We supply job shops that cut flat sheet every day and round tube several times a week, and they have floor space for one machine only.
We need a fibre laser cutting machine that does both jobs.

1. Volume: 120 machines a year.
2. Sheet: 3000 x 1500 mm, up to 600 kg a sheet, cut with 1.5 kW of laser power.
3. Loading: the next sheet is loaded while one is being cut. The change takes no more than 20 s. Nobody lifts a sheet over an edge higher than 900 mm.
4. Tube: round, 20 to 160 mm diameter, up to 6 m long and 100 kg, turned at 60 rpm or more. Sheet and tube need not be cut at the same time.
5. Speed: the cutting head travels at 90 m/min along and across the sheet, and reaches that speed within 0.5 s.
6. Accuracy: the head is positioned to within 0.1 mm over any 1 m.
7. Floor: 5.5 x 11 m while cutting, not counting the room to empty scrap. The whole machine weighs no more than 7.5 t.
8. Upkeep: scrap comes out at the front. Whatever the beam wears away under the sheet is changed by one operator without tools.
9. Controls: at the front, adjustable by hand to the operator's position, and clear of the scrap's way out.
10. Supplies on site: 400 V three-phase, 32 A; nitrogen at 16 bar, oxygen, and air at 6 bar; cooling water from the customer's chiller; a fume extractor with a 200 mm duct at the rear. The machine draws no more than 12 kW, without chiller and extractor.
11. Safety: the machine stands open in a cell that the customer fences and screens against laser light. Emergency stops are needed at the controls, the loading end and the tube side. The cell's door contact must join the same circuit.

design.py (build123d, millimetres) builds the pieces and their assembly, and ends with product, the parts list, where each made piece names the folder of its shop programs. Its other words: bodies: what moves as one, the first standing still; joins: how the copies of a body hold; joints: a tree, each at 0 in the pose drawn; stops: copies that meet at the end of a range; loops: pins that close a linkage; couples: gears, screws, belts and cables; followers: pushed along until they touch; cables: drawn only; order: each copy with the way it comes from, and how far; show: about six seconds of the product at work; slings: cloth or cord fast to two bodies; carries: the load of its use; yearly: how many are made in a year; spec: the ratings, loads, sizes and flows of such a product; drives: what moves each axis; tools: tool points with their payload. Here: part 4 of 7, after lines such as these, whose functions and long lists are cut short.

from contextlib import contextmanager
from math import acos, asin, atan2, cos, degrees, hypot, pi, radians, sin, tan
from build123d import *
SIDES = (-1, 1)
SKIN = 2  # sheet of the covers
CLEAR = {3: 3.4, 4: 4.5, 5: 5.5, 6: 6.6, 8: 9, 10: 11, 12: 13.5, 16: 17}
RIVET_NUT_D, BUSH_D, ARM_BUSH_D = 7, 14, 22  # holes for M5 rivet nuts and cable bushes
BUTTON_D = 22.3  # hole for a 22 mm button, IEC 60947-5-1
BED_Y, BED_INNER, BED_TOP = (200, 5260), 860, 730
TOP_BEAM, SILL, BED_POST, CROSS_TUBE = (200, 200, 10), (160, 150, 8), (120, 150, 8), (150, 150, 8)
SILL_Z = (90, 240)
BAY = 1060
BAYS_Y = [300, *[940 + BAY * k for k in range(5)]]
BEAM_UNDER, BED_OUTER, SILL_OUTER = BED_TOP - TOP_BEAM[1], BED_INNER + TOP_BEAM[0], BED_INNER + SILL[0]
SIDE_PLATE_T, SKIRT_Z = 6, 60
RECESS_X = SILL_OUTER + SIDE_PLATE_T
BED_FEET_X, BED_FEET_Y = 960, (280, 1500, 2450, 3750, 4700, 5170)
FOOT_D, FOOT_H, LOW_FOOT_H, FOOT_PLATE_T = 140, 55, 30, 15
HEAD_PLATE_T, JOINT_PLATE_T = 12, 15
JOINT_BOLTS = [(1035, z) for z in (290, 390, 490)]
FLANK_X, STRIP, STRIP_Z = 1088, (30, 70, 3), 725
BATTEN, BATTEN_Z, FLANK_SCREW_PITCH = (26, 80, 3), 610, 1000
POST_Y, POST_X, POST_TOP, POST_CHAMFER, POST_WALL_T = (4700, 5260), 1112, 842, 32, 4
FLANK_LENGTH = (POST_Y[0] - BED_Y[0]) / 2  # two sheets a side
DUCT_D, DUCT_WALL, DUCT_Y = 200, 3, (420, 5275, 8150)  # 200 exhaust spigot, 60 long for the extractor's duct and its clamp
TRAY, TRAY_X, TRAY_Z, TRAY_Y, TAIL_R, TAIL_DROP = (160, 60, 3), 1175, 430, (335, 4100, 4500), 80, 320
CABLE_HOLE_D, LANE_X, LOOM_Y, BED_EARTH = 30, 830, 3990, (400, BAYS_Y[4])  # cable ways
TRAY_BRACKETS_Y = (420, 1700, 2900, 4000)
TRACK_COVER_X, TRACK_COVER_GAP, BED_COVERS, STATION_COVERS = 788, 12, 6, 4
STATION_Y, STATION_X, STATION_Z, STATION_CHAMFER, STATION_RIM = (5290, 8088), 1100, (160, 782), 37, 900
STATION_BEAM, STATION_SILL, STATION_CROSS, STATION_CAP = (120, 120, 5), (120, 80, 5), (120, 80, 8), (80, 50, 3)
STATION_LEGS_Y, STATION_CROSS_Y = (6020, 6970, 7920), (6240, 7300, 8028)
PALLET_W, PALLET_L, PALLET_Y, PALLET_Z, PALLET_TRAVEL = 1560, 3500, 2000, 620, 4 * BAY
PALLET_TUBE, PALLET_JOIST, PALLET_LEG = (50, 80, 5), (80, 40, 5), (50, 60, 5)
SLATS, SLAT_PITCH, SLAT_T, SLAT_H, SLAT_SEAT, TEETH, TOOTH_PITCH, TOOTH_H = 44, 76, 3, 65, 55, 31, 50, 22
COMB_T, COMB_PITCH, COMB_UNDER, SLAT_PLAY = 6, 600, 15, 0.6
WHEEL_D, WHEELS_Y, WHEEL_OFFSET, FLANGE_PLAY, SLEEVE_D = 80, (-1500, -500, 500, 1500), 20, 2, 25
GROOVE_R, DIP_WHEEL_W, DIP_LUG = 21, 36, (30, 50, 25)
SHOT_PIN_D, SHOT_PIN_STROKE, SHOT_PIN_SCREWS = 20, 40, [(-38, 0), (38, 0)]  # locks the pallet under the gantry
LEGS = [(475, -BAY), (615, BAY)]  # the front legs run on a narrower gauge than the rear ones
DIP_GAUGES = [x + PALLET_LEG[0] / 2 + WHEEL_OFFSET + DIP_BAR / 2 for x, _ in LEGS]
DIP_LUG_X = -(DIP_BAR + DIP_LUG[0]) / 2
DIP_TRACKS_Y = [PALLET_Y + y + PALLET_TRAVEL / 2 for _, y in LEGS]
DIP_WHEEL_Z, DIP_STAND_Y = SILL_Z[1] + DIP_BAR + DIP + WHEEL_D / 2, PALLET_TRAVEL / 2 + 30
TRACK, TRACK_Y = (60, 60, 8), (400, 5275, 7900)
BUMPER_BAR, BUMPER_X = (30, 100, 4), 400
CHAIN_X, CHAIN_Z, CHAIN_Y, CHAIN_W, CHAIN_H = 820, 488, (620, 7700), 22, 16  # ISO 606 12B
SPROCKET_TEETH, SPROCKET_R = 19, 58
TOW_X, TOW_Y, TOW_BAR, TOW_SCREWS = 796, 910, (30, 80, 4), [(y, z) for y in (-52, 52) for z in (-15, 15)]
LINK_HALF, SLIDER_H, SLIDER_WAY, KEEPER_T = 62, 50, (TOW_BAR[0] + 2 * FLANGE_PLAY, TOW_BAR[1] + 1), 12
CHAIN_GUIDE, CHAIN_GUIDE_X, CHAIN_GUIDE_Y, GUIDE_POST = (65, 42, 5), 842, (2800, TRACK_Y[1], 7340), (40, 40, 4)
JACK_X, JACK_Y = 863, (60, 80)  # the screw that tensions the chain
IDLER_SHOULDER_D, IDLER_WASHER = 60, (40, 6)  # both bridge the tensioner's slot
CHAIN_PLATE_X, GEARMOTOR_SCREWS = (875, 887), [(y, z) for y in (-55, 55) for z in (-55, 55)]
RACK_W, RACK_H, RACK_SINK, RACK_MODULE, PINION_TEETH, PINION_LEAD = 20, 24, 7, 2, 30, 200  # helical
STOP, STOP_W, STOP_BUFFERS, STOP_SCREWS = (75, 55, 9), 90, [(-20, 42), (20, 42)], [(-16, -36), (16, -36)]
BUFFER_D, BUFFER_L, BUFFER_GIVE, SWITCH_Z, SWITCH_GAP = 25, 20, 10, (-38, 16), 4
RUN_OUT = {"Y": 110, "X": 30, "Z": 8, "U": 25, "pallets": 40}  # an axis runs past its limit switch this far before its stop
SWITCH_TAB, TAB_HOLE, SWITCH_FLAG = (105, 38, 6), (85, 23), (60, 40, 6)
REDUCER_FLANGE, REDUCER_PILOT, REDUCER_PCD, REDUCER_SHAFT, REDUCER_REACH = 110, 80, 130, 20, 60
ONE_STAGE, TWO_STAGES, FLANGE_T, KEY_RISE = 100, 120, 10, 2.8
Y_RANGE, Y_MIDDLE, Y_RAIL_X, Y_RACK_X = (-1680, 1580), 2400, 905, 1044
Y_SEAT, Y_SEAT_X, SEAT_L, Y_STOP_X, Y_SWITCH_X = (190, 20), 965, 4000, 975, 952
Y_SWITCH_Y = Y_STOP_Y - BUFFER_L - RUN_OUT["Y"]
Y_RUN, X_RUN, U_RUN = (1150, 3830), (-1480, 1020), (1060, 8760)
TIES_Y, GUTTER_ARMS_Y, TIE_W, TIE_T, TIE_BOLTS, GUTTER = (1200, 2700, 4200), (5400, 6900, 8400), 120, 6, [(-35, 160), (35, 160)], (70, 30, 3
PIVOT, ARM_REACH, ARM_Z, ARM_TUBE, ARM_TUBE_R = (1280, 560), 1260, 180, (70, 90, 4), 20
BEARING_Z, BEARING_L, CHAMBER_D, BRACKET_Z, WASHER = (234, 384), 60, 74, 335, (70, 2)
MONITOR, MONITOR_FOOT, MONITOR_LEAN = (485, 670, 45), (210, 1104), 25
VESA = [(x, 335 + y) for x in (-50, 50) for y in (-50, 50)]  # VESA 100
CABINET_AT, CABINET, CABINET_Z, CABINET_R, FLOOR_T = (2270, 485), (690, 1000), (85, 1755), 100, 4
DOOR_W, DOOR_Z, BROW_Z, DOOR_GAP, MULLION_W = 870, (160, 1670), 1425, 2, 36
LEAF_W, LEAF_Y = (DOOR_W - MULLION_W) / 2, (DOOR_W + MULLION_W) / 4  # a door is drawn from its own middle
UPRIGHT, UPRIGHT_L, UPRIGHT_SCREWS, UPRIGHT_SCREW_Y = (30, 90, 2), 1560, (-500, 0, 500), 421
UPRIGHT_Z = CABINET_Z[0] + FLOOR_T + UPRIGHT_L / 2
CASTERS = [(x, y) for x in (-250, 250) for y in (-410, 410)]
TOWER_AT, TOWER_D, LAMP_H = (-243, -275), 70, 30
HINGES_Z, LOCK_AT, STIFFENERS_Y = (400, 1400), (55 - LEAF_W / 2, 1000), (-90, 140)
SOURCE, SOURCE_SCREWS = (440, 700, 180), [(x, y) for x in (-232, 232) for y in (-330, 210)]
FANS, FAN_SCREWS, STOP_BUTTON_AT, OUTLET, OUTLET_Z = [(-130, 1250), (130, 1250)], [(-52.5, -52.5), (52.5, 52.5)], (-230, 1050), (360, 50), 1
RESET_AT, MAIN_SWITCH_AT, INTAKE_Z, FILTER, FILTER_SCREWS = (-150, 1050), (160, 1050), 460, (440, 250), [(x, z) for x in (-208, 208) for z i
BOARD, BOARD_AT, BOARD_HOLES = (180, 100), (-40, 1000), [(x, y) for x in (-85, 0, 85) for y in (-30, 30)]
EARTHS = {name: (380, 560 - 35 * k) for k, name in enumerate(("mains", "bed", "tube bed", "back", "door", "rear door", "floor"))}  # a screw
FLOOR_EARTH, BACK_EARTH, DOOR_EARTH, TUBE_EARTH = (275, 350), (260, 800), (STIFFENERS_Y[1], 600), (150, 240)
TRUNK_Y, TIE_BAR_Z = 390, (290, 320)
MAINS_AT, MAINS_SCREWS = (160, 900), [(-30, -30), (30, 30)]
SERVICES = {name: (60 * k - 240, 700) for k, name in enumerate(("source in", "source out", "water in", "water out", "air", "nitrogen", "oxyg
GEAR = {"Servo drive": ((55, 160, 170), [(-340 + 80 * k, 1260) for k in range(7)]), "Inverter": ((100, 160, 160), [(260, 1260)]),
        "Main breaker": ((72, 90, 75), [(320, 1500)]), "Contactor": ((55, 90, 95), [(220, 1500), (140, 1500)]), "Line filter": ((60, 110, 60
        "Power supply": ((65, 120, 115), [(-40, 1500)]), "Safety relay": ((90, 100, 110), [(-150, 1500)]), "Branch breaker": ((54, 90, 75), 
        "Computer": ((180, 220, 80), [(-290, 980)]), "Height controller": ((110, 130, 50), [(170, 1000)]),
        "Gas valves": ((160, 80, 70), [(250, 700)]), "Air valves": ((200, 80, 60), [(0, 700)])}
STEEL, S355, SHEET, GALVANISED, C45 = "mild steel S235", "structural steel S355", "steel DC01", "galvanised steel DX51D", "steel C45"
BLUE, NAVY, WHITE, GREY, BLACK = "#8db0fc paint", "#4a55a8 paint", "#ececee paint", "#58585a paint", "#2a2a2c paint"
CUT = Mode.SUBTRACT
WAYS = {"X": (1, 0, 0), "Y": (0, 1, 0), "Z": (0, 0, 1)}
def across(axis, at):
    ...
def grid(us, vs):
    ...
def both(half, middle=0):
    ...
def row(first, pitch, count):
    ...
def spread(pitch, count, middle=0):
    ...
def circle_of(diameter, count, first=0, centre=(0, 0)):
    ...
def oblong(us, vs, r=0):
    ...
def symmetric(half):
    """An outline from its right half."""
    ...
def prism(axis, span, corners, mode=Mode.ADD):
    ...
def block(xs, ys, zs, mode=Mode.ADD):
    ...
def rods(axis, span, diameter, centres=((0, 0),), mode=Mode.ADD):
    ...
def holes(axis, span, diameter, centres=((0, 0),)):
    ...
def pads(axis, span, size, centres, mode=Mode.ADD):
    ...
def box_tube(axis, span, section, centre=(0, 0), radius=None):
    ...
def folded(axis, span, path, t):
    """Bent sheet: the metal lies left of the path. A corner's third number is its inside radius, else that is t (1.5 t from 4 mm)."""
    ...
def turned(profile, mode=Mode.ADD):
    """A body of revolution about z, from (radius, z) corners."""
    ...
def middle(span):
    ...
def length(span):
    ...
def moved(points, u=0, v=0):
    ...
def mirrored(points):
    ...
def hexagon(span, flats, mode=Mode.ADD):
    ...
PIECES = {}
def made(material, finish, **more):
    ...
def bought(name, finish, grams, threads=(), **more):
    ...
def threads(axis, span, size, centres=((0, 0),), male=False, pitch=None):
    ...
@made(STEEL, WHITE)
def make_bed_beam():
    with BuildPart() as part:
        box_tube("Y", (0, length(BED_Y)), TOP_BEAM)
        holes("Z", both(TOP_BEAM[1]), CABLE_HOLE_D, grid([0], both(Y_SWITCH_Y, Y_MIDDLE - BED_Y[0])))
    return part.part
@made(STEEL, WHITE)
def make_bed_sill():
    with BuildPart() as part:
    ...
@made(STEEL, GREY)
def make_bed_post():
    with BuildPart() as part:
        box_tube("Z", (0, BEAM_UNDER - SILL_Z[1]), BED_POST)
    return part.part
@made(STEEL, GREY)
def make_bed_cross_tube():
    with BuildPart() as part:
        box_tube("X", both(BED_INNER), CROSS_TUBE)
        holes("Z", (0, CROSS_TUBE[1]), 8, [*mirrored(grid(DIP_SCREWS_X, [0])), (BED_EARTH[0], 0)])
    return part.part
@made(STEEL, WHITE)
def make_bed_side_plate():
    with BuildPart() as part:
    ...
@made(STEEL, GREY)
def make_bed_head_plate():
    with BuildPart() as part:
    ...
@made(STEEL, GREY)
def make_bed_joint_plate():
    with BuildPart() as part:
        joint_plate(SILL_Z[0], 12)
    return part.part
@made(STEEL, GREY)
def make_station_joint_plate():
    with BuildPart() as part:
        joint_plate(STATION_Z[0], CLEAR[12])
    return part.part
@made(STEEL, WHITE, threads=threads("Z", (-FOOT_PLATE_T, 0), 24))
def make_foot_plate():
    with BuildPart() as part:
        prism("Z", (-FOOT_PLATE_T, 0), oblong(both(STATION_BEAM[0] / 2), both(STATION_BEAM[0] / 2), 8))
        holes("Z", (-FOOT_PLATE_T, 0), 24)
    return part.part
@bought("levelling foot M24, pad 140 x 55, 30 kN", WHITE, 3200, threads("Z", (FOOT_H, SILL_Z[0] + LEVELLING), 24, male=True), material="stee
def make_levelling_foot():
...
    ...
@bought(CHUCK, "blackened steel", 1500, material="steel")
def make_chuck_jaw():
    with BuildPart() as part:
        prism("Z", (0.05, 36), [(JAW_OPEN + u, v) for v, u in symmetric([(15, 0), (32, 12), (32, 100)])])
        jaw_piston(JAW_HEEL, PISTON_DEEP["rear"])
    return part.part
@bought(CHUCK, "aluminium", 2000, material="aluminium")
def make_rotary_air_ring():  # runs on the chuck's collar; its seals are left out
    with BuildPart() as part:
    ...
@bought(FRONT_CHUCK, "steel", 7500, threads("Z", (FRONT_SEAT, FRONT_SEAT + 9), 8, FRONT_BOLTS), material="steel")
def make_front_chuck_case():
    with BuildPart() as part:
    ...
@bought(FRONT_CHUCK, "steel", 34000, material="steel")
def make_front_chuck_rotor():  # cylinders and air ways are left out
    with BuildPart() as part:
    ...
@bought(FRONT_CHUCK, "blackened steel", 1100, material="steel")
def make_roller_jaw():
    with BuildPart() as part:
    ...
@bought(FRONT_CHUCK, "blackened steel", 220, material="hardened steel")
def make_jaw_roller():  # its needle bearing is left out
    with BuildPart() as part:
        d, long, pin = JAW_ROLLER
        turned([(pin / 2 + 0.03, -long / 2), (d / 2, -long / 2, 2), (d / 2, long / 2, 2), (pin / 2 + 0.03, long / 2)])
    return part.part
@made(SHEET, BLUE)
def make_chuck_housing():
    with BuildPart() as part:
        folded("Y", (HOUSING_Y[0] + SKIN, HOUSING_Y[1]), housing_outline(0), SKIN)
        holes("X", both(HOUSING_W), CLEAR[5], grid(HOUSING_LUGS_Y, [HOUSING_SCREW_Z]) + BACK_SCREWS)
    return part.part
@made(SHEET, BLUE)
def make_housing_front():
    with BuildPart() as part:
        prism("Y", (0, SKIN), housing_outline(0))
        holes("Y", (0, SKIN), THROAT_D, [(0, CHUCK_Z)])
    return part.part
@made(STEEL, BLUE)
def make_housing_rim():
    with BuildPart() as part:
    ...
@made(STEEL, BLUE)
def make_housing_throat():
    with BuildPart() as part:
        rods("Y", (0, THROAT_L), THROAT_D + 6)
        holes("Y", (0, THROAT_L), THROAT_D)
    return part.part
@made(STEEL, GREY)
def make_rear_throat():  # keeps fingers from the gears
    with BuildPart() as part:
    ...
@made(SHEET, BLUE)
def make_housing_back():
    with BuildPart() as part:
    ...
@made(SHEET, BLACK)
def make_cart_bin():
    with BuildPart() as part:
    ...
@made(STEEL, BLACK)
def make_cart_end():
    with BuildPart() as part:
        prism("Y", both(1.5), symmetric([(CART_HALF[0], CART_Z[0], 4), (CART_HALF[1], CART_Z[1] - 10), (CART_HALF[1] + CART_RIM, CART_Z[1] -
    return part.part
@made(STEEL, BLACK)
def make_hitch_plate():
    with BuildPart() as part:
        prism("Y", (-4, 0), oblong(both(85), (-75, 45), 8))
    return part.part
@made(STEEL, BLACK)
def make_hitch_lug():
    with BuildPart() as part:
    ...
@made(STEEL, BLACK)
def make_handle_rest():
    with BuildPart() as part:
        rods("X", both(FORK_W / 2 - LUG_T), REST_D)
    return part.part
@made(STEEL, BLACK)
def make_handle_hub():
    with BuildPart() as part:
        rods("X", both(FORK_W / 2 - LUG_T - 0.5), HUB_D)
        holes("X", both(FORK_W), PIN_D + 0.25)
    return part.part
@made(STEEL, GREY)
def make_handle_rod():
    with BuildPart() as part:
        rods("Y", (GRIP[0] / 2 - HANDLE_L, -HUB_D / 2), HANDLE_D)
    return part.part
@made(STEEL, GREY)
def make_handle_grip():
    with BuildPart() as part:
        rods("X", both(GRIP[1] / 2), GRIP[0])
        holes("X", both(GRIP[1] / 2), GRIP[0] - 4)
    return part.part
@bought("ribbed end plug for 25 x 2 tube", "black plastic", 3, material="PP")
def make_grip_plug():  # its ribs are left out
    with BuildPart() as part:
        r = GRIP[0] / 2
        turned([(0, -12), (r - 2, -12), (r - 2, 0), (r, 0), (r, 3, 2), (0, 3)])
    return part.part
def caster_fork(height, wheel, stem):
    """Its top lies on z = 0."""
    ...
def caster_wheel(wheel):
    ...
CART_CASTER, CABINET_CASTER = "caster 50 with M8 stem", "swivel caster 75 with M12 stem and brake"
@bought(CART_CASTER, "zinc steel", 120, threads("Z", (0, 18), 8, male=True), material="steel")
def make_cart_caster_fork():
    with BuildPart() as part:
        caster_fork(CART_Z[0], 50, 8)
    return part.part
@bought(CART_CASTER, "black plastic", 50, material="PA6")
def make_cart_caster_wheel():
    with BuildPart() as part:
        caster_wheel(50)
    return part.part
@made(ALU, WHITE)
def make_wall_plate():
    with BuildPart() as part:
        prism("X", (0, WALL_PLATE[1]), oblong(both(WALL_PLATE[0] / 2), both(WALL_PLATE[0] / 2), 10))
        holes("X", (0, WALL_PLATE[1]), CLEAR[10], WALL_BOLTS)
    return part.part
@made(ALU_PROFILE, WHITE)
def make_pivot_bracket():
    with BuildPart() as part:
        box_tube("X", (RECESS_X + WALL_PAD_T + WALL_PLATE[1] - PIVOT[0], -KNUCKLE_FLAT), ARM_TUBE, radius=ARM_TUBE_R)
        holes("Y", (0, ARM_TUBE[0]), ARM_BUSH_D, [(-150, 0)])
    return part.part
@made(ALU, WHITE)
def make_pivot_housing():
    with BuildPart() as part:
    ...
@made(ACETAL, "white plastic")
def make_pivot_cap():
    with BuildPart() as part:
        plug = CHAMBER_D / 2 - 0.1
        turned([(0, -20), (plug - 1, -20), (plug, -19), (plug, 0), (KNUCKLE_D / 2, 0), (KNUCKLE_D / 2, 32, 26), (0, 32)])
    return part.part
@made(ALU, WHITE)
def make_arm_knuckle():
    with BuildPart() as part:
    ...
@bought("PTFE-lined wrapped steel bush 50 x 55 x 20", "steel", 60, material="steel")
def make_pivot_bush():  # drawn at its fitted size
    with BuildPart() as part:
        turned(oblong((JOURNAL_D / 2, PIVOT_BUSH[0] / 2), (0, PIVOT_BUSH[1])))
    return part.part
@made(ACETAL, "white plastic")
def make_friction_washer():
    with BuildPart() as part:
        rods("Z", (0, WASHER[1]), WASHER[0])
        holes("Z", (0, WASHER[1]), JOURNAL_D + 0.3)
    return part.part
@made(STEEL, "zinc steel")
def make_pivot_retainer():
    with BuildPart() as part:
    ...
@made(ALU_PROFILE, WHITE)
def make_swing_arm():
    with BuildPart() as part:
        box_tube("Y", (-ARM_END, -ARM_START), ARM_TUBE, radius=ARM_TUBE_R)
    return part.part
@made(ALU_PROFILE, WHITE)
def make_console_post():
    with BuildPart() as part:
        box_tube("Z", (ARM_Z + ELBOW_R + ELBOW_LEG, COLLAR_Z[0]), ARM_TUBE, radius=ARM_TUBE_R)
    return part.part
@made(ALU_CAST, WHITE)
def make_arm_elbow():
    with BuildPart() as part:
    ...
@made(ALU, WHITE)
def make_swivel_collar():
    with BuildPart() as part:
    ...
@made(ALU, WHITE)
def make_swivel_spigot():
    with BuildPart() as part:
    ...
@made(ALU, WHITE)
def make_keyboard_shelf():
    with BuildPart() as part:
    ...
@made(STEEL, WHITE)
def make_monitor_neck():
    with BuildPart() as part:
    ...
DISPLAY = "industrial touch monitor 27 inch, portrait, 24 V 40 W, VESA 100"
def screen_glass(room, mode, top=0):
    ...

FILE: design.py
@bought(DISPLAY, "#2e2e30 plastic", 6500, threads("Z", (-MONITOR[2], 10 - MONITOR[2]), 4, VESA), material="aluminium")
def make_monitor():
    with BuildPart() as part:
        prism("Z", (-MONITOR[2], 0), oblong(both(MONITOR[0] / 2), (0, MONITOR[1]), 28))
        chamfer(part.edges().group_by(Axis.Z)[0], 20)
        screen_glass(1.5, CUT)
        holes("Z", (-MONITOR[2], 10 - MONITOR[2]), 4, VESA)
    return part.part


@bought(DISPLAY, "#77777a plastic", 1100, material="glass")
def make_monitor_screen():
    with BuildPart() as part:
        screen_glass(0, Mode.ADD)
    return part.part


@bought(DISPLAY, "black rubber", 8, material="rubber")
def make_screen_gasket():
    with BuildPart() as part:
        screen_glass(1.8, Mode.ADD, -0.6)  # squeezed to 1.5
        screen_glass(0, CUT)
    return part.part


@bought("wireless keyboard", "black plastic", 600, material="ABS")
def make_keyboard():
    with BuildPart() as part:
        prism("Z", (0, 14), oblong(both(230), both(72), 6))
        pads("Z", (14, 19), (19, 19), grid(spread(24, 18), spread(24, 5)))
    return part.part


@bought("wireless mouse", "black plastic", 90, material="ABS")
def make_mouse():
    with BuildPart() as part:
        prism("Z", (0, 32), oblong(both(34), both(56), 30))
        fillet(part.edges().group_by(Axis.Z)[-1], 22)
    return part.part


# ---- Cabinet

CABINET_X, CABINET_Y = CABINET[0] / 2 - SKIN, CABINET[1] / 2 - SKIN  # inside
SIDE_SCREWS = moved(grid(both(UPRIGHT_SCREW_Y), UPRIGHT_SCREWS), v=UPRIGHT_Z)
END_SCREWS = moved(grid(both(CABINET_X - UPRIGHT[0] / 2), UPRIGHT_SCREWS), v=UPRIGHT_Z)
PLATE_X, PLATE_T = CABINET_X - UPRIGHT[0] - 3, 3
DOOR_AXIS = (-CABINET[0] / 2 - 6, LEAF_W / 2 - DOOR_GAP / 2)


@made(STEEL, WHITE)
def make_cabinet_floor():
    with BuildPart() as part:
        block(both(CABINET_X), both(CABINET_Y), (0, FLOOR_T))
        holes("Z", (0, FLOOR_T), CLEAR[12], CASTERS)
        holes("Z", (0, FLOOR_T), RIVET_NUT_D, [*SOURCE_SCREWS, FLOOR_EARTH])
    return part.part


@made(STEEL, WHITE)
def make_cabinet_upright():
    with BuildPart() as part:
        box_tube("Z", both(UPRIGHT_L / 2), UPRIGHT)
        holes("X", both(UPRIGHT[0]), RIVET_NUT_D, grid([UPRIGHT_SCREW_Y - CABINET_Y + UPRIGHT[1] / 2], UPRIGHT_SCREWS))
        holes("Y", (0, UPRIGHT[1]), RIVET_NUT_D, grid([0], UPRIGHT_SCREWS))
    return part.part


@made(SHEET, WHITE)
def make_cabinet_side():
    with BuildPart() as part:
        prism("X", both(SKIN / 2), symmetric([(CABINET[1] / 2, CABINET_Z[0]), (CABINET[1] / 2, CABINET_Z[1], CABINET_R)]))
        prism("X", both(SKIN), oblong(both(DOOR_W / 2), DOOR_Z, 4), CUT)
    return part.part


@made(SHEET, BLUE)
def make_door_mullion():
    with BuildPart() as part:
        block(both(SKIN / 2), both(MULLION_W / 2), DOOR_Z)
    return part.part


@made(SHEET, WHITE)
def make_cabinet_roof():
    with BuildPart() as part:
        folded("X", both(CABINET_X), symmetric([(CABINET[1] / 2, BROW_Z), (CABINET[1] / 2, CABINET_Z[1], CABINET_R - SKIN)]), SKIN)
        holes("Z", both(5, CABINET_Z[1]), 24.5, [TOWER_AT])
    return part.part


@made(SHEET, WHITE)
def make_cabinet_plinth():
    with BuildPart() as part:
        block(both(CABINET_X), both(SKIN / 2), (CABINET_Z[0], DOOR_Z[0]))
    return part.part


@made(SHEET, BLUE)
def make_cabinet_front():
    with BuildPart() as part:
        prism("Y", both(SKIN / 2), oblong(both(CABINET_X - 1), (DOOR_Z[0] + 1, BROW_Z - 1), 2))
        holes("Y", both(SKIN), CLEAR[5], END_SCREWS)
    return part.part


@made(SHEET, WHITE)
def make_cabinet_back():
    with BuildPart() as part:
        prism("Y", both(SKIN / 2), oblong(both(CABINET_X - 1), (CABINET_Z[0], BROW_Z - 1), 2))
        holes("Y", both(SKIN), CLEAR[5], END_SCREWS)
        for fan in FANS:
            pads("Y", both(SKIN), (88, 7), moved(grid([0], spread(12, 8)), *fan), CUT)
            holes("Y", both(SKIN), CLEAR[5], moved(FAN_SCREWS, *fan))
        pads("Y", both(SKIN), (160, 7), grid(both(110), spread(16, 14, INTAKE_Z)), CUT)
        holes("Y", both(SKIN), RIVET_NUT_D, moved(FILTER_SCREWS, v=INTAKE_Z))
        holes("Y", both(SKIN), BUTTON_D, [STOP_BUTTON_AT, RESET_AT])
        holes("Y", both(SKIN), CLEAR[5], [BACK_EARTH])
        holes("Y", both(SKIN), CLEAR[12], SERVICES.values())
        for at in (MAINS_AT, MAIN_SWITCH_AT):
            holes("Y", both(SKIN), 52, [at])
            holes("Y", both(SKIN), RIVET_NUT_D, moved(MAINS_SCREWS, *at))
        prism("Y", both(SKIN), oblong(both(OUTLET[0] / 2), both(OUTLET[1] / 2, OUTLET_Z), 12), CUT)
    return part.part


@made(SHEET, WHITE)
def make_cable_tie_bar():  # takes the pull of the leads that leave the cabinet; their ties are left out
    with BuildPart() as part:
        folded("Z", TIE_BAR_Z, symmetric([(-OUTLET[0] / 2 - 10, CABINET_Y), (-OUTLET[0] / 2 - 10, TRUNK_Y + 12)]), 3)
    return part.part


def door_leaf(width):
    prism("X", both(SKIN / 2), oblong(both(width / 2 - DOOR_GAP), (DOOR_Z[0] + DOOR_GAP, DOOR_Z[1] - DOOR_GAP), 3))


@made(SHEET, BLUE)
def make_cabinet_panel():
    with BuildPart() as part:
        door_leaf(DOOR_W)
        holes("X", both(SKIN), CLEAR[5], SIDE_SCREWS)
    return part.part


@made(SHEET, BLUE)
def make_cabinet_door():
    with BuildPart() as part:
        door_leaf(LEAF_W)
        holes("X", both(SKIN), 24.3, [LOCK_AT])
    return part.part


@made(STEEL, BLUE)
def make_door_stiffener():
    with BuildPart() as part:
        box_tube("Z", both(length(DOOR_Z) / 2 - 60), (20, 30, 2))
        holes("X", (0, 20), RIVET_NUT_D, [(0, DOOR_EARTH[1] - middle(DOOR_Z))])
    return part.part


DOOR_HINGE, DOOR_LOCK = "weld-on hinge 12 x 80", "quarter-turn cabinet lock M24 with keyed handle"


@bought(DOOR_HINGE, WHITE, 40, material=STEEL)
def make_hinge_pin_half():
    with BuildPart() as part:
        turned([(0, -40), (6, -40), (6, 0), (3, 0), (3, 40.2), (5, 40.2), (5, 42), (0, 42)])
        block((3, 6), (2, 16), (-40, 0))
    return part.part


@bought(DOOR_HINGE, BLUE, 35, material=STEEL)
def make_hinge_eye_half():
    with BuildPart() as part:
        rods("Z", (0.1, 40), 12)
        block((3.2, 6), (-16, -2), (0.1, 40))
        holes("Z", (0, 40), 6.1)
    return part.part


@bought(DOOR_LOCK, "chrome", 60, threads("Z", (0, -20), 24, male=True), material="zinc")
def make_lock_housing():
    with BuildPart() as part:
        turned([(6, -20), (12, -20), (12, 0), (16, 0), (15, 4), (6, 4)])
    return part.part


CAM_Z = (-SKIN - UPRIGHT[0] - 3.5, -SKIN - UPRIGHT[0] - 0.5)


@bought(DOOR_LOCK, "chrome", 50, threads("Z", (CAM_Z[0], CAM_Z[0] + 12), 5), material="zinc")
def make_lock_handle():
    with BuildPart() as part:
        turned([(0, CAM_Z[1]), (8, CAM_Z[1]), (8, -20.1), (5.95, -20.1), (5.95, 4.1), (0, 4.1)])
        prism("Z", (4.1, 14), oblong(both(9), (-85, 15), 6))
        block(both(3.5), both(3.5), (CAM_Z[0] + 0.2, CAM_Z[1]))
        holes("Z", (CAM_Z[0], CAM_Z[0] + 12), 5)
    return part.part


@bought("lock cam 45 with square hole", "zinc steel", 25, material="steel")
def make_lock_cam():
    with BuildPart() as part:
        prism("Z", CAM_Z, oblong((-10, 45), both(10), 5))
        block(both(3.55), both(3.55), CAM_Z, CUT)
    return part.part


def gear_screws(name):
    (_, height, _), places = GEAR[name]
    return [(y, z + side * (height / 2 + 8)) for y, z in places for side in SIDES]


PLATE_NUTS = [p for name in GEAR for p in gear_screws(name)] + list(EARTHS.values())


@made(GALVANISED, "zinc steel")
def make_mounting_plate():
    with BuildPart() as part:
        prism("X", (0, PLATE_T), oblong(both(UPRIGHT_SCREW_Y + 14), (330, 1600), 4))
        holes("X", (0, PLATE_T), CLEAR[5], SIDE_SCREWS)
        holes("X", (0, PLATE_T), RIVET_NUT_D, PLATE_NUTS)
        holes("X", (0, PLATE_T), 4.2, moved(BOARD_HOLES, *BOARD_AT))
    return part.part


def switchgear(name):
    """A unit with its back on z = 0, two fixing ears, and a row of terminals at each end of its face."""
    width, height, depth = GEAR[name][0]
    prism("Z", (0, depth), oblong(both(width / 2), both(height / 2), 2))
    block(both(10), both(height / 2 + 16), (0, SKIN))
    pads("Z", (depth - 14, depth), (width - 8, 24), grid([0], both(height / 2)), CUT)
    holes("Z", (0, SKIN), CLEAR[5], grid([0], both(height / 2 + 8)))


@bought("servo drive 230 V 1 kW, 17 A peak, with safe torque off", "dark grey plastic", 1300)
def make_servo_drive():
    with BuildPart() as part:
        switchgear("Servo drive")
    return part.part


@bought("inverter 400 V 2.2 kW with fan, brake output and safe torque off", "dark grey plastic", 1600)
def make_inverter():
    with BuildPart() as part:
        switchgear("Inverter")
    return part.part


@bought("circuit breaker 400 V 32 A, 4 poles", "white plastic", 500)
def make_main_breaker():
    with BuildPart() as part:
        switchgear("Main breaker")
    return part.part


@bought("circuit breaker 400 V C16, 3 poles", "white plastic", 350)
def make_branch_breaker():
    with BuildPart() as part:
        switchgear("Branch breaker")
    return part.part


@bought("contactor 400 V 32 A, coil 24 V, with mirror contact", "grey plastic", 550)
def make_contactor():
    with BuildPart() as part:
        switchgear("Contactor")
    return part.part


@bought("line filter 230 V 6 A with fuse", "zinc steel", 400)
def make_line_filter():
    with BuildPart() as part:
        switchgear("Line filter")
    return part.part


@bought("power supply 230 V to 24 V 10 A", "aluminium", 1000)
def make_power_supply():
    with BuildPart() as part:
        switchgear("Power supply")
    return part.part


@bought("two-channel safety relay 24 V with monitored reset, four contacts that open at once and four after 0.5 s", "yellow plastic", 550)
def make_safety_relay():
    with BuildPart() as part:
        switchgear("Safety relay")
    return part.part


@bought("industrial computer with motion card, 24 V 60 W", "black plastic", 3000)
def make_computer():
    with BuildPart() as part:
        switchgear("Computer")
    return part.part


@bought("capacitive height controller with focus driver, 24 V 30 W", "grey plastic", 600)
def make_height_controller():
    with BuildPart() as part:
        switchgear("Height controller")
    return part.part


@bought("cutting gas block: oxygen proportional valve, two solenoid valves 24 V 8 W, check valves", "brass", 2200)
def make_gas_valves():
    with BuildPart() as part:
        switchgear("Gas valves")
    return part.part


@bought("air valve island with regulator: three 5/2 solenoid valves 24 V 2 W, two 5/3 proportional valves with closed centre", "aluminium", 1600)
def make_air_valves():
    with BuildPart() as part:
        switchgear("Air valves")
    return part.part


@made("FR4", "green plastic")
def make_terminal_board():
    with BuildPart() as part:
        block(both(BOARD[0] / 2), both(BOARD[1] / 2), (0, 1.6))
        holes("Z", (0, 1.6), 3.2, BOARD_HOLES)
    return part.part


@bought("fibre laser source 1.5 kW, water cooled, 400 V 5 kW, with armoured fibre rated for moving bends of R150", BLACK, 45000)
def make_laser_source():
    with BuildPart() as part:
        prism("Z", (0, SOURCE[2]), oblong(both(SOURCE[0] / 2), both(SOURCE[1] / 2, -60), 4))
        pads("Z", (0, SKIN), (26, 40), SOURCE_SCREWS)
        holes("Z", (0, SKIN), CLEAR[5], SOURCE_SCREWS)
    return part.part


@bought("fan 120 x 38, 24 V 5 W", "black plastic", 250, threads("Y", (0, -12), 5, FAN_SCREWS))
def make_cabinet_fan():
    with BuildPart() as part:
        prism("Y", (-38, 0), oblong(both(60), both(60), 6))
        holes("Y", (-38, 0), 114)
        rods("Y", (-36, -2), 44)
        for size in ((116, 6), (6, 116)):
            pads("Y", (-36, -32), size, [(0, 0)])
        holes("Y", (-12, 0), 5, FAN_SCREWS)
    return part.part


STOP_SWITCH = "emergency stop switch 22 mm, two normally closed contacts, with ring nut"


@bought(STOP_SWITCH, "red plastic", 70, threads("Z", (0, -18), 22, male=True, pitch=1))
def make_stop_button():
    with BuildPart() as part:
        turned([(0, -45), (10, -45), (10, -18), (11, -18), (11, 0), (15, 0), (15, 14), (20, 14), (20, 28, 8), (0, 28)])
    return part.part


@bought("reset push button 22 mm, one normally open contact", "blue plastic", 40, threads("Z", (0, -18), 22, male=True, pitch=1))
def make_reset_button():
    with BuildPart() as part:
        turned([(0, -45), (10, -45), (10, -18), (11, -18), (11, 0), (15, 0), (15, 12, 2), (0, 12)])
    return part.part


@bought("panel main switch 400 V 32 A, 4 poles, with lockable handle", "red plastic", 250)
def make_main_switch():  # handle and body are drawn as one
    with BuildPart() as part:
        prism("Y", (0, 4), oblong(both(37.5), both(37.5), 6))
        rods("Y", (-60, 14), 50)
        prism("Y", (14, 34), oblong(both(6), both(24), 4))
        holes("Y", (0, 4), CLEAR[5], MAINS_SCREWS)
    return part.part


@bought("intake filter 440 x 250, frame with G4 mat", "grey plastic", 350)
def make_intake_filter():  # the mat is left out
    with BuildPart() as part:
        prism("Y", (0, 6), oblong(both(FILTER[0] / 2), both(FILTER[1] / 2), 6))
        pads("Y", (0, 6), (170, FILTER[1] - 30), grid(both(110), [0]), CUT)
        holes("Y", (0, 6), CLEAR[5], FILTER_SCREWS)
    return part.part


@bought("ring nut M22 x 1", "black plastic", 4, threads("Z", (0, 6), 22, pitch=1))
def make_ring_nut():
    with BuildPart() as part:
        turned(oblong((11, 15), (0, 6)))
    return part.part


@bought("flanged appliance inlet IEC 60309, 400 V 32 A, five poles", "red plastic", 220)
def make_mains_inlet():
    with BuildPart() as part:
        prism("Y", (0, 4), oblong(both(37.5), both(37.5), 6))
        rods("Y", (-30, 0), 50)
        rods("Y", (4, 50), 57)
        holes("Y", (8, 50), 52)
        rods("Y", (8, 44), 6, circle_of(30, 5, -90))
        holes("Y", (0, 4), CLEAR[5], MAINS_SCREWS)
    return part.part


@bought("bulkhead hose coupling M12", "brass", 45, threads("Z", (0, -16), 12, male=True), material="brass")
def make_hose_coupling():
    with BuildPart() as part:
        turned([(3, -26), (5, -26), (5, -16), (6, -16), (6, 0), (8, 0), (8, 24), (3, 24)])
        hexagon((0, 6), 19)
        holes("Z", (0, 6), 6)
    return part.part


@bought("rubber grommet for a 360 x 50 opening", "black rubber", 60, material="rubber")
def make_outlet_grommet():
    with BuildPart() as part:
        for span, grow, mode in (((-3, -1), 3, Mode.ADD), ((-1, 1), 0, Mode.ADD), ((1, 3), 3, Mode.ADD), ((-3, 3), -3, CUT)):
            prism("Y", span, oblong(both(OUTLET[0] / 2 + grow), both(OUTLET[1] / 2 + grow), 12 + grow), mode)
    return part.part


@bought(CABINET_CASTER, WHITE, 350, threads("Z", (0, 18), 12, male=True), material="steel")
def make_cabinet_caster_fork():
    with BuildPart() as part:
        caster_fork(CABINET_Z[0], 75, 12)
    return part.part


@bought(CABINET_CASTER, "black plastic", 130, material="PA6")
def make_cabinet_caster_wheel():
    with BuildPart() as part:
        caster_wheel(75)
    return part.part


TOWER = "signal tower 70, four lamps, 24 V 4 W"
TOWER_STEM = 112


@bought(TOWER, "white plastic", 250, threads("Z", (0, -18), 24, male=True))
def make_tower_base():
    with BuildPart() as part:
        turned([(4, -18), (12, -18), (12, 0), (38, 0), (38, 28, 4), (12, 32), (12, 76), (TOWER_D / 2, 78), (TOWER_D / 2, TOWER_STEM), (4, TOWER_STEM)])
    return part.part


def lamp():
    turned([(0, 0), (TOWER_D / 2, 0, 1.5), (TOWER_D / 2, LAMP_H, 1.5), (0, LAMP_H)])


@bought(TOWER, "#1238d8 plastic", 50)
def make_blue_lamp():
    with BuildPart() as part:
        lamp()
    return part.part


@bought(TOWER, "#12a038 plastic", 50)
def make_green_lamp():
    with BuildPart() as part:
        lamp()
    return part.part


@bought(TOWER, "#ff8a14 plastic", 50)
def make_amber_lamp():
    with BuildPart() as part:
        lamp()
    return part.part


@bought(TOWER, "#e01428 plastic", 50)
def make_red_lamp():
    with BuildPart() as part:
        lamp()
    return part.part


@bought(TOWER, "dark grey plastic", 15)
def make_tower_cap():
    with BuildPart() as part:
        turned([(0, 0), (TOWER_D / 2, 0), (TOWER_D / 2, 10, 4), (0, 10)])
    return part.part


# ---- Standard fasteners


@bought("flush rivet nut M5", "zinc steel", 2, threads("Z", (0, -10), 5), material="steel")
def make_rivet_nut():
    with BuildPart() as part:
        turned(oblong((2.5, RIVET_NUT_D / 2), (-10, 0)))
    return part.part


@bought("heavy washer DIN 7349, 6.4 x 17 x 3", "zinc steel", 5, material="steel")
def make_heavy_washer():
    with BuildPart() as part:
        turned(oblong((3.2, 8.5), (0, 3)))
    return part.part


@bought("heavy washer DIN 7349, 17 x 40 x 6", "zinc steel", 48, material="steel")
def make_idler_washer():
    with BuildPart() as part:
        turned(oblong((CLEAR[16] / 2, IDLER_WASHER[0] / 2), (0, IDLER_WASHER[1])))
    return part.part


@bought("toothed earth ring lug M5", "brass", 0.6, material="brass")
def make_earth_lug():  # teeth and crimp barrel are left out
    with BuildPart() as part:
        turned(oblong((2.65, 5.5), (0, 1)))
    return part.part


def snap_bush(hole):  # its barbs are left out
    r = hole / 2
    turned([(r - 2, -10), (r, -10), (r, 0), (r + 2, 0), (r + 2, 1.5), (r - 2, 1.5)])


@bought("push-in cable bush 14", "black plastic", 1, material="PA6")
def make_cable_bush():
    with BuildPart() as part:
        snap_bush(BUSH_D)
    return part.part


@bought("push-in cable bush 22", "white plastic", 2, material="PA6")
def make_arm_cable_bush():
    with BuildPart() as part:
        snap_bush(ARM_BUSH_D)
    return part.part


@bought("push-in cable bush 30", "black plastic", 3, material="PA6")
def make_bed_cable_bush():
    with BuildPart() as part:
        snap_bush(CABLE_HOLE_D)
    return part.part


def cap_screw(size, long):  # ISO 4762
    head, key = {3: (5.5, 2.5), 4: (7, 3), 5: (8.5, 4), 6: (10, 5), 8: (13, 6), 10: (16, 8), 12: (18, 10)}[size]
    with BuildPart() as part:
        turned([(0, -long), (size / 2, -long), (size / 2, 0), (head / 2, 0), (head / 2, size), (0, size)])
        hexagon((0.45 * size, size), key, CUT)
    return part.part


def button_screw(size, long):  # ISO 7380
    with BuildPart() as part:
        turned([(0, -long), (size / 2, -long), (size / 2, 0), (0.95 * size, 0), (0.95 * size, 0.15 * size), (0.4 * size, 0.55 * size), (0, 0.55 * size)])
        hexagon((0.2 * size, size), 0.6 * size, CUT)
    return part.part


def countersunk_screw(size, long):  # ISO 10642
    with BuildPart() as part:
        turned([(0, -long), (size / 2, -long), (size / 2, -0.62 * size), (1.12 * size, 0), (0, 0)])
        hexagon((-0.4 * size, 0), {6: 4, 8: 5}[size], CUT)
    return part.part


def hexagon_bolt(size, long):  # ISO 4017
    flats, height = 1.5 * size, 0.625 * size
    with BuildPart() as part:
        rods("Z", (-long, 0), size)
        hexagon((0, height), flats)
    return part.part


def set_screw(size, long):  # ISO 4026
    with BuildPart() as part:
        rods("Z", (-long, 0), size)
        hexagon((-0.4 * long, 0), size / 2, CUT)
    return part.part


def nut(size, flats, height):  # ISO 4032 and 4035
    with BuildPart() as part:
        hexagon((0, height), flats)
        holes("Z", (0, height), size)
    return part.part


def round_part(diameter, long, bore=0):
    with BuildPart() as part:
        turned(oblong((bore / 2, diameter / 2), (0, long)))
    return part.part


def e_clip():  # DIN 6799 12
    with BuildPart() as part:
        turned(oblong((6, 11.5), (0, 1.3)))
        block((0, 12), both(5), (0, 1.3), CUT)
    return part.part


# ---- Fitting: each call places copies, numbers them, and enters them in their body and in the order of assembly
# Screws and nuts on whatever moves get medium threadlocker.
UP, DOWN, LEFT, RIGHT, FRONT, BACK = (0, 0, 1), (0, 0, -1), (-1, 0, 0), (1, 0, 0), (0, -1, 0), (0, 1, 0)
PLACES, BODIES, JOINS, STEPS, MOVING = {}, {"frame": []}, [], [[]], ["frame"]
JOINTS, COUPLES, DRIVES, STOPS, LOOPS = [], [], [], [], []
FASTENERS = {"Cap screw": "ISO4762", "Button screw": "ISO7380", "Blue screw": "ISO7380", "White screw": "ISO7380", "Countersunk screw": "ISO10642", "Bolt": "ISO4017",
             "Set screw": "ISO4026", "Nut": "ISO4032", "Thin nut": "ISO4035", "Washer": "ISO7089", "Dowel": "ISO2338", "E-clip": "DIN6799", "Stud": "STUD", "Standoff": "STANDOFF"}

def fit(name, places, way=UP, travel=300, singly=False, **how):
    """With way None the copies go in with the step before: they are parts of one bought unit."""
    if name not in PIECES:
        kind, size = name.rsplit(" ", 1)
        PIECES[name] = {"bought": f"{FASTENERS[kind]} {size}", "finish": {"Blue screw": BLUE, "White screw": WHITE, "Cap screw": "blackened steel"}.get(kind, "zinc steel")}
    places, before = places if isinstance(places, list) else [places], PLACES.setdefault(name, [])
    copies = [f"{name}-{len(before) + k + 1}" for k in range(len(places))]
    before += places
    BODIES.setdefault(MOVING[-1], []).extend(copies)
    if way is None:
        STEPS[-1][-1]["put"] += copies
    else:
        STEPS[-1] += [{"put": list(put), **(how or {"from": list(way), "travel": travel})} for put in ([[c] for c in copies] if singly else [copies])]
    return copies


def facing(point, way, x=None):
    return Location(Plane(point, x_dir=x, z_dir=way))


def screws(name, head, level, centres, frame=Pos(), travel=None, singly=False):
    """Fasteners whose heads look toward head ("+Z", "-X", ...) and bear at that level."""
    way = Vector(WAYS[head[1]]) * (1 if head[0] == "+" else -1)
    places = [frame * facing(across(head[1], level).from_local_coords(p), way) for p in centres]
    long = float(name.rsplit("x", 1)[1]) if "x" in name.split()[-1] else 25
    return fit(name, places, tuple(round(v, 6) + 0.0 for v in places[0].z_axis.direction), travel or long + 2, singly)


def outward(side):
    return "+X" if side > 0 else "-X"


def handed(side, x, y, z=0):
    """A right-hand place, or the same turned round for the left."""
    return Pos(side * x, y, z) * Rot(0, 0, 90 - 90 * side)


def join(kind, copies, *partners):
    """Joins each copy to its share of each list of partners."""
    for others in partners:
        count = max(len(copies), len(others))
        JOINS.extend([copies[k * len(copies) // count], others[k * len(others) // count], kind] for k in range(count))
    return copies


def weld(copies, *partners):  # MAG on steel, TIG on aluminium and on thin sheet
    return join("weld", copies, *partners)


def rivet_nuts(sheets, head, level, centres, frame=Pos()):
    join("crimp", screws("Rivet nut", head, level, centres, frame, 60), sheets)  # drawn without rim and bulge


@contextmanager
def aside(name, way=UP, travel=1000, **how):
    STEPS.append([])
    yield
    steps = STEPS.pop()
    STEPS[-1] += [{"group": name, "steps": steps}, {"put": ["@" + name], **(how or {"from": list(way), "travel": travel})}]


@contextmanager
def body(name):
    MOVING.append(name)
    yield
    MOVING.pop()


def joint(name, kind, on, moves, at, axis, span=None, **more):
    JOINTS.append({"name": name, "type": kind, "on": on, "moves": moves, "at": list(at), "axis": list(axis), **({"range": list(span)} if span else {}), **more})


def stop(name, at, one, other):
    STOPS.append({"joint": name, "at": at, "between": [one, other]})


def feet(name, centres, plate_under, frame=Pos()):
    for centre in centres:
        with aside(f"{name.lower()} {len(PLACES.get(name, [])) + 1}", DOWN, 60):
            fit(name, frame * Pos(*centre))
            screws("Thin nut M24", "+Z", plate_under - 12, [centre], frame, 70)


def locked_switch(head, level, centre, frame, face=SWITCH_Z[1]):
    """A limit switch whose face stands that far out of its seat."""
    screws("Limit switch", head, level + face - SWITCH_Z[1], [centre], frame, 45)
    screws("Switch nut", head, level, [centre], frame, face + 1)


def buttons(name, head, faces, centres, frame=Pos()):
    """Buttons through a panel with these outer and inner faces."""
    screws(name, head, faces[0], centres, frame, 60)
    screws("Ring nut", "-" + head[1], faces[1], centres, frame, 60)


def earth_screws(head, level, centres, frame):
    screws("Earth lug", head, level, centres, frame)
    screws("Cap screw M5x8", head, level + (1 if head[0] == "+" else -1), centres, frame)


def end_stop(place):
    """Bracket and buffers; gives one buffer."""
    fit("End stop", place)
    screws("Cap screw M6x20", "+Z", STOP[2], STOP_SCREWS, place)
    return screws("Buffer", "+Y", 0, STOP_BUFFERS, place)[0]


def servo_drive(name, place, watts, ratio, rack=None):
    """Reducer, motor and pinion, built aside and screwed on; gives stator and rotor."""
    on, axis, motor = MOVING[-1], place.z_axis.direction, place * Pos(0, 0, REDUCER_L[ratio])
    with aside(f"{name} drive", tuple(axis), 400):
        fit(f"Reducer case {ratio}", place)
        with body(f"{name} pinion"):
            output = fit(f"Reducer output {ratio}", place, None)
        with body(f"{name} rotor"):
            hub = fit(f"Reducer input {ratio}", place, None)
            rotor = fit(f"Servo rotor {watts}", motor, tuple(axis), 60)
        stator = fit(f"Servo stator {watts}", motor, None)
        screws("Cap screw M6x20", "+Z", FLANGE_T, SERVO_SCREWS, motor)
        if rack:
            with body(f"{name} pinion"):
                pinion = fit("Rack pinion", place, tuple(-axis), 60)
                screws("Set screw M6x10", "+Y", REDUCER_SHAFT / 2 + 10, [PINION_SET_SCREW], place)
    screws("Cap screw M8x40" if name == "X" else "Cap screw M8x25", "+Z", FLANGE_T, REDUCER_SCREWS, place)
    joint(f"{name} pinion", "hinge", on, f"{name} pinion", place.position, axis)
    joint(f"{name} rotor", "hinge", on, f"{name} rotor", motor.position, axis)
    if rack:
        COUPLES.append({"follows": f"{name} pinion", "drive": name[0], "ratio": rack[1] * 360 / PINION_LEAD, "between": [*pinion, rack[0]], "unit": True})
    COUPLES.append({"follows": f"{name} rotor", "drive": f"{name} pinion", "ratio": ratio, "between": hub + output, "unit": True})
    return stator + rotor


def guide_on_posts(name, stations, tubes):
    uprights = weld(fit("Guide post", [Pos(CHAIN_X, y) for y in stations]), tubes)
    weld(fit(name, Pos(CHAIN_GUIDE_X, 0, CHAIN_Z - SPROCKET_R)), uprights)


def dip_stands(ends):
    """The stands under the raised ends (track, -1 or 1) of the dip tracks."""
    return fit("Dip stand", [handed(s, DIP_GAUGES[k], DIP_TRACKS_Y[k] + end * DIP_STAND_Y, SILL_Z[1]) for k, end in ends for s in SIDES])


# Cutting bed
with aside("bed weldment"):
    sills = fit("Bed sill", [Pos(s * (BED_INNER + SILL[0] / 2), BED_Y[0], middle(SILL_Z)) for s in SIDES])
    cross_tubes = weld(fit("Bed cross tube", [Pos(0, y, middle(SILL_Z)) for y in BAYS_Y]), sills[:1], sills[1:])
    weld(fit("Foot plate", [Pos(s * BED_FEET_X, y, SILL_Z[0]) for s in SIDES for y in BED_FEET_Y], DOWN), sills)
    for k, name in enumerate(("Front hopper", *["Scrap hopper"] * 3)):
        weld(fit(name, Pos(0, middle(BAYS_Y[k:k + 2]), SILL_Z[0] + 10)), cross_tubes[k:k + 2])
    weld(dip_stands([(0, -1), (1, -1), (0, 1)]), cross_tubes[1::2])
    fume_duct = weld(fit("Fume duct", Pos(0, DUCT_Y[0], SILL_Z[1] + DUCT_D / 2)), cross_tubes[1:])
    weld(fit("Duct cap", Pos(0, DUCT_Y[0], SILL_Z[1] + DUCT_D / 2)), fume_duct)
    posts = weld(fit("Bed post", [Pos(s * (BED_INNER + SILL[0] / 2), y, SILL_Z[1]) for s in SIDES for y in BAYS_Y]), sills)
    plate = weld(fit("Tensioner plate", Pos(CHAIN_PLATE_X[0], CHAIN_Y[0], CHAIN_Z)), sills[1:])
    weld(fit("Tension lug", Pos(JACK_X, CHAIN_Y[0], CHAIN_Z)), plate)
    guide_on_posts("Bed chain guide", BAYS_Y[3:], cross_tubes[3:])
    beams = weld(fit("Bed beam", [Pos(s * (BED_INNER + TOP_BEAM[0] / 2), BED_Y[0], BED_TOP - TOP_BEAM[1] / 2) for s in SIDES]), posts)
    weld(plate, beams[1:])
    BUMPER_Z, BUMPER_OFF = PALLET_Z + PALLET_TUBE[1] / 2, PALLET_L / 2 + BUFFER_L
    BUMPERS = [Pos(0, PALLET_Y - BUMPER_OFF, BUMPER_Z), handed(-1, 0, PALLET_Y + PALLET_TRAVEL + BUMPER_OFF, BUMPER_Z)]
    PALLET_SWITCH = Pos(-(PALLET_W - PALLET_TUBE[0] + SWITCH_FLAG[2]) / 2 - SWITCH_GAP - SWITCH_Z[1], BUFFER_L + RUN_OUT["pallets"], TAB_HOLE[1] - SWITCH_TAB[1] - BUMPER_BAR[1] / 2)
    SHOT_PIN_AT = Pos(0, SHOT_PIN_Y, BUMPER_Z - BUMPER_BAR[1] / 2 - FLANGE_T)
    bumper = weld(fit("Bumper bar", BUMPERS[0] * Pos(0, -BUMPER_BAR[0] / 2)), beams)
    weld(fit("Switch tab", BUMPERS[0] * PALLET_SWITCH, FRONT) + fit("Shot pin plate", SHOT_PIN_AT, FRONT), bumper)
    weld(fit("Bed head plate", [handed(s, 0, BED_Y[0] - HEAD_PLATE_T / 2) for s in SIDES], FRONT), beams, sills)
    weld(fit("Bed joint plate", [handed(s, 0, BED_Y[1] + JOINT_PLATE_T / 2) for s in SIDES], BACK), beams, sills)
    weld(fit("Y rail seat", [handed(s, Y_SEAT_X, Y_MIDDLE, BED_TOP) for s in SIDES]), beams)
    weld(fit("Bed track", [handed(-s, -BED_INNER, middle(TRACK_Y[:2]), PALLET_Z - TRACK[2]) for s in SIDES]), beams)
    weld(fit("Bed track cover", [handed(s, 0, y) for s in SIDES for y in row(TRACK_Y[0] + BED_COVER_L / 2, BED_COVER_L, BED_COVERS)]), beams)
    side_plates = {s: [] for s in SIDES}
    for s, beam, sill in zip(SIDES, beams, sills):
        for y in row(BED_Y[0], FLANK_LENGTH, 2):
            side_plates[s] += weld(fit("Bed side plate", Pos(s * (RECESS_X - SIDE_PLATE_T / 2), y, SKIRT_Z), (s, 0, 0)), [beam], [sill])
        batten = weld(fit("Flank batten", handed(s, BED_OUTER + BATTEN[0] / 2, BED_Y[0] + FLANK_LENGTH, BATTEN_Z), (s, 0, 0)), [beam])
        rivet_nuts(batten, outward(s), s * (BED_OUTER + BATTEN[0]), moved(grid(FLANK_SCREWS, [BATTEN_Z]), BED_Y[0] + FLANK_LENGTH))
        weld(fit("Edge strip", Pos(s * (BED_OUTER + STRIP[0] / 2), BED_Y[0] + FLANK_LENGTH, STRIP_Z), (s, 0, 0)), [beam])
        walls = weld(fit("Post wall", [handed(s, 0, y) for y in both((length(POST_Y) - POST_WALL_T) / 2, middle(POST_Y))], (s, 0, 0)), [beam])
        weld(fit("Post cover", handed(s, 0, middle(POST_Y)), (s, 0, 0)), walls)
    weld(fit("Tie pad", [Pos(-RECESS_X, y) for y in TIES_Y], LEFT), [side_plates[-1][y > BED_Y[0] + FLANK_LENGTH] for y in TIES_Y])
    weld(fit("Console pad", Pos(RECESS_X, PIVOT[1], BRACKET_Z), RIGHT), side_plates[1][:1])
    brackets = weld(fit("Tray bracket", [Pos(RECESS_X, y, TRAY_Z) for y in TRAY_BRACKETS_Y], RIGHT), side_plates[1])
    tray = weld(fit("Carrier tray", Pos(TRAY_X, 0, TRAY_Z), RIGHT), brackets)
    tail = weld(fit("Tray tail", Pos(TRAY_X, 0, TRAY_Z), RIGHT), tray)
    weld(fit("Tail cheek", Pos(TRAY_X + TRAY[0] / 2, 0, TRAY_Z), RIGHT), tail, tray)
    rivet_nuts(tray, "+Z", TRAY_Z + TRAY[2], run_screws(Y_RUN), Pos(TRAY_X, 0))
    screws("Cap screw M8x12", "+Z", SILL_Z[1], [BED_EARTH])
    join("press", screws("Cable bush", "-Z", SILL_Z[0], grid(both(BED_INNER + SILL[0] / 2), both(Y_SWITCH_Y, Y_MIDDLE))), sills)
    feet("Levelling foot", mirrored(grid([BED_FEET_X], BED_FEET_Y)), SILL_Z[0] - FOOT_PLATE_T)

# Loading station
with aside("station weldment", BACK):
    STATION_SIDE_X, LEG_X = BED_INNER + STATION_BEAM[0] / 2, STATION_X - STATION_BEAM[0] / 2
    sills = fit("Station sill", [Pos(s * STATION_SIDE_X, STATION_Y[0], STATION_Z[0] + STATION_SILL[1] / 2) for s in SIDES])
    cross_tubes = weld(fit("Station cross tube", [Pos(0, y, STATION_Z[0] + STATION_SILL[1] / 2) for y in STATION_CROSS_Y]), sills[:1], sills[1:])
    weld(dip_stands([(1, 1)]), cross_tubes[1:2])
    guide_on_posts("Station chain guide", STATION_CROSS_Y[:2], cross_tubes[:2])
    weld(fit("Exhaust duct", Pos(0, DUCT_Y[1], SILL_Z[1] + DUCT_D / 2)), cross_tubes)
    plate = weld(fit("Gearmotor plate", Pos(CHAIN_PLATE_X[0], CHAIN_Y[1], CHAIN_Z)), sills[1:])
    legs = weld(fit("Station leg", [handed(s, LEG_X, y) for s in SIDES for y in STATION_LEGS_Y]), sills)
    weld(fit("Foot plate", [Pos(s * LEG_X, y, SILL_Z[0]) for s in SIDES for y in STATION_LEGS_Y], DOWN), legs)
    beams = weld(fit("Station beam", [Pos(s * STATION_SIDE_X, STATION_Y[0], BED_TOP - STATION_BEAM[1] / 2) for s in SIDES]), legs)
    weld(plate, beams[1:])
    weld(fit("Station joint plate", [handed(s, 0, STATION_Y[0] - JOINT_PLATE_T / 2) for s in SIDES], FRONT), beams, sills)
    weld(fit("Station track", [handed(-s, -BED_INNER, middle(TRACK_Y[1:]), PALLET_Z - TRACK[2]) for s in SIDES]), beams)
    bumper = weld(fit("Bumper bar", BUMPERS[1] * Pos(0, -BUMPER_BAR[0] / 2)), beams)
    weld(fit("Switch tab", BUMPERS[1] * PALLET_SWITCH, BACK), bumper)
    cap = weld(fit("Station cap", Pos(0, STATION_Y[1] - STATION_CAP[0] / 2, BED_TOP + STATION_CAP[1] / 2)), beams)
    rivet_nuts(cap, "+Y", STATION_Y[1], REAR_SCREWS[1::2])
    feet("Levelling foot", mirrored(grid([LEG_X], STATION_LEGS_Y)), SILL_Z[0] - FOOT_PLATE_T)
screws("Washer M12", "+Y", STATION_Y[0], mirrored(JOINT_BOLTS))
screws("Bolt M12x30", "+Y", STATION_Y[0] + 2.5, mirrored(JOINT_BOLTS))
for s in SIDES:
    flank = Pos(s * (FLANK_X - SKIN / 2), BED_Y[0] + FLANK_LENGTH)
    fit("Front flank", flank, path=[[s * 5, 0, 0], [0, 0, 800]])
    fit("Rear flank", flank, path=[[s * 5, 0, 0], [0, 0, 800]])
    screws("Blue screw M5x8", outward(s), s * SKIN / 2, grid(FLANK_SCREWS, [BATTEN_Z]), flank)

# Pallet exchange
GEARMOTOR_AT, SPROCKETS = facing((CHAIN_PLATE_X[1], CHAIN_Y[1], CHAIN_Z), RIGHT, BACK), [facing((CHAIN_X, y, CHAIN_Z), RIGHT, BACK) for y in CHAIN_Y]
gearmotor = fit("Pallet gearmotor", GEARMOTOR_AT, RIGHT, 400)
with body("drive sprocket"):
    gearmotor += fit("Gearmotor shaft", GEARMOTOR_AT, None)
screws("Cap screw M10x25", "-X", CHAIN_PLATE_X[0], moved(GEARMOTOR_SCREWS, CHAIN_Y[1], CHAIN_Z))
with body("drive sprocket"):
    fit("Drive sprocket", SPROCKETS[1], LEFT, 100)
    screws("Set screw M8x16", "+Y", 17.5 + 16, [(0, 24)], SPROCKETS[1])
fit("Idler stud", SPROCKETS[0], LEFT, 150)
with body("idler sprocket"):
    fit("Idler sprocket", SPROCKETS[0], None)
for name, x in (("Idler washer", CHAIN_PLATE_X[1]), ("Nut M16", CHAIN_PLATE_X[1] + IDLER_WASHER[1])):
    fit(name, facing((x, CHAIN_Y[0], CHAIN_Z), RIGHT), path=[[25, 0, 0], [0, 160, 0], [-200, 0, 0], [0, 0, 400]])
with aside("jack screw", path=[[0, 100, 0], [-200, 0, 0], [0, 0, 400]]):
    screws("Bolt M12x90", "+Y", CHAIN_Y[0] + IDLER_SHOULDER_D / 2 + 90, [(JACK_X, CHAIN_Z)])
    fit("Nut M12", facing((JACK_X, CHAIN_Y[0] + JACK_Y[1], CHAIN_Z), BACK), FRONT, 80)
fit("Pallet chain", Pos(CHAIN_X, middle(CHAIN_Y), CHAIN_Z), in_place="wound")
LEVEL, DIPPING = Pos(0, PALLET_Y + PALLET_TRAVEL, PALLET_Z), Pos(0, PALLET_Y, PALLET_Z)
UPPER_LINK, LOWER_LINK, TOW_BAR_X = (PALLET_Y + PALLET_TRAVEL + TOW_Y, CHAIN_Z + SPROCKET_R), (PALLET_Y + TOW_Y, CHAIN_Z - SPROCKET_R), (PALLET_W - PALLET_TUBE[0]) / 2
with body("level pallet"):
    fit("Attachment link", Pos(CHAIN_X, *UPPER_LINK), None)
with body("tow slider"):
    fit("Attachment link", Pos(CHAIN_X, *LOWER_LINK), None)
    fit("Tow slider", Pos(TOW_BAR_X, *LOWER_LINK), path=[[-20, 0, 0], [0, 0, 500]])
    fit("Slider keeper", Pos(TOW_BAR_X - SLIDER_WAY[0] / 2, *LOWER_LINK), travel=500)
    screws("Cap screw M6x80", "-X", TOW_BAR_X - SLIDER_WAY[0] / 2 - KEEPER_T, moved(TOW_SCREWS, *LOWER_LINK))
dip_tracks = []
for gauge, track_y in zip(DIP_GAUGES, DIP_TRACKS_Y):
    for s in SIDES:
        place = handed(s, gauge, track_y, SILL_Z[1])
        with aside(f"dip track {len(dip_tracks) + 1}", travel=700):
            dip_tracks += fit("Dip track", place)
            weld(fit("Dip track lug", [place * Pos(DIP_LUG_X, y, z) for y, z in DIP_SCREWS], (-s, 0, 0)), dip_tracks[-1:])
        fit("Cap screw M8x35", [place * Pos(DIP_LUG_X, y, z + DIP_LUG[2]) for y, z in DIP_SCREWS], travel=40)
pallet_buffers = []
for place in BUMPERS:
    pallet_buffers += screws("Buffer", "+Y", 0, grid(both(BUMPER_X), [0]), place)[:1]
    locked_switch("+X", 0, (0, 0), place * PALLET_SWITCH)  # here the inverter slows to a creep
shot_pin = fit("Shot pin barrel", SHOT_PIN_AT, path=[[0, 0, -60], [0, -400, 0]])
with body("shot pin"):
    shot_pin += fit("Shot pin", SHOT_PIN_AT, None)
screws("Cap screw M8x20", "-Z", -FLANGE_T, SHOT_PIN_SCREWS, SHOT_PIN_AT)


def pallet_frame(side_name, at):
    z = PALLET_TUBE[1] / 2
    sides = fit(side_name, [at * Pos(x, 0, z) for x in both(TOW_BAR_X)])
    ends = weld(fit("Pallet end", [at * Pos(0, y, z) for y in both((PALLET_L - PALLET_TUBE[0]) / 2)]), sides[:1], sides[1:])
    joists = weld(fit("Pallet joist", [at * Pos(0, y, PALLET_JOIST[1] / 2) for y in spread(BAY, 3)]), sides[:1], sides[1:])
    for s, end in zip(SIDES, ends):
        weld(fit("Slat comb", [at * handed(s, x, 0) for x in spread(COMB_PITCH, 3)]), [joists[1]], [joists[1 + s]], [end])
    return sides, joists


def rollers_and_slats(at, roller, axles, tubes):
    for s, side_tubes in zip(SIDES, (tubes[::2], tubes[1::2])):
        weld(fit("Axle sleeve", [at * Pos(s * (x - PALLET_TUBE[0] / 2), y, z) for x, y, z in axles], (s, 0, 0), 60), side_tubes)
    for s in SIDES:
        for x, y, z in axles:
            screws(roller, outward(s), s * x, [(y, z)], at, 80)
            screws("Nut M16", outward(-s), s * (x - PALLET_TUBE[0]), [(y, z)], at)
    fit("Slat", [at * Pos(0, y, SLAT_SEAT) for y in spread(SLAT_PITCH, SLATS)], travel=80)


with body("dipping pallet"), aside("dipping pallet"):
    sides, joists = pallet_frame("Dipping pallet side", DIPPING)
    legs = weld(fit("Pallet leg", [DIPPING * Pos(s * x, y) for x, y in LEGS for s in SIDES], DOWN), joists[::2])
    weld(fit("Tow bar", DIPPING * Pos(TOW_BAR_X, TOW_Y), DOWN), sides[1:])
    weld(fit("Switch flag", [DIPPING * handed(-s, -TOW_BAR_X, s * PALLET_L / 2) for s in SIDES], DOWN), sides)
    rollers_and_slats(DIPPING, "Dip roller", [(x + PALLET_LEG[0] / 2, y, DIP_WHEEL_Z - PALLET_Z) for x, y in LEGS], legs)
with body("level pallet"):
    with aside("level pallet"):
        sides, joists = pallet_frame("Level pallet side", LEVEL)
        spacer = weld(fit("Tow spacer", LEVEL * Pos(PALLET_W / 2, TOW_Y), RIGHT), sides[1:])
        weld(fit("Tow arm", LEVEL * Pos(TOW_X, TOW_Y), RIGHT), spacer)
        rollers_and_slats(LEVEL, "Track roller", [(PALLET_W / 2, y, WHEEL_D / 2) for y in WHEELS_Y], sides)
    screws("Countersunk screw M6x25", "-X", TOW_X - 10, moved(TOW_SCREWS, *UPPER_LINK))
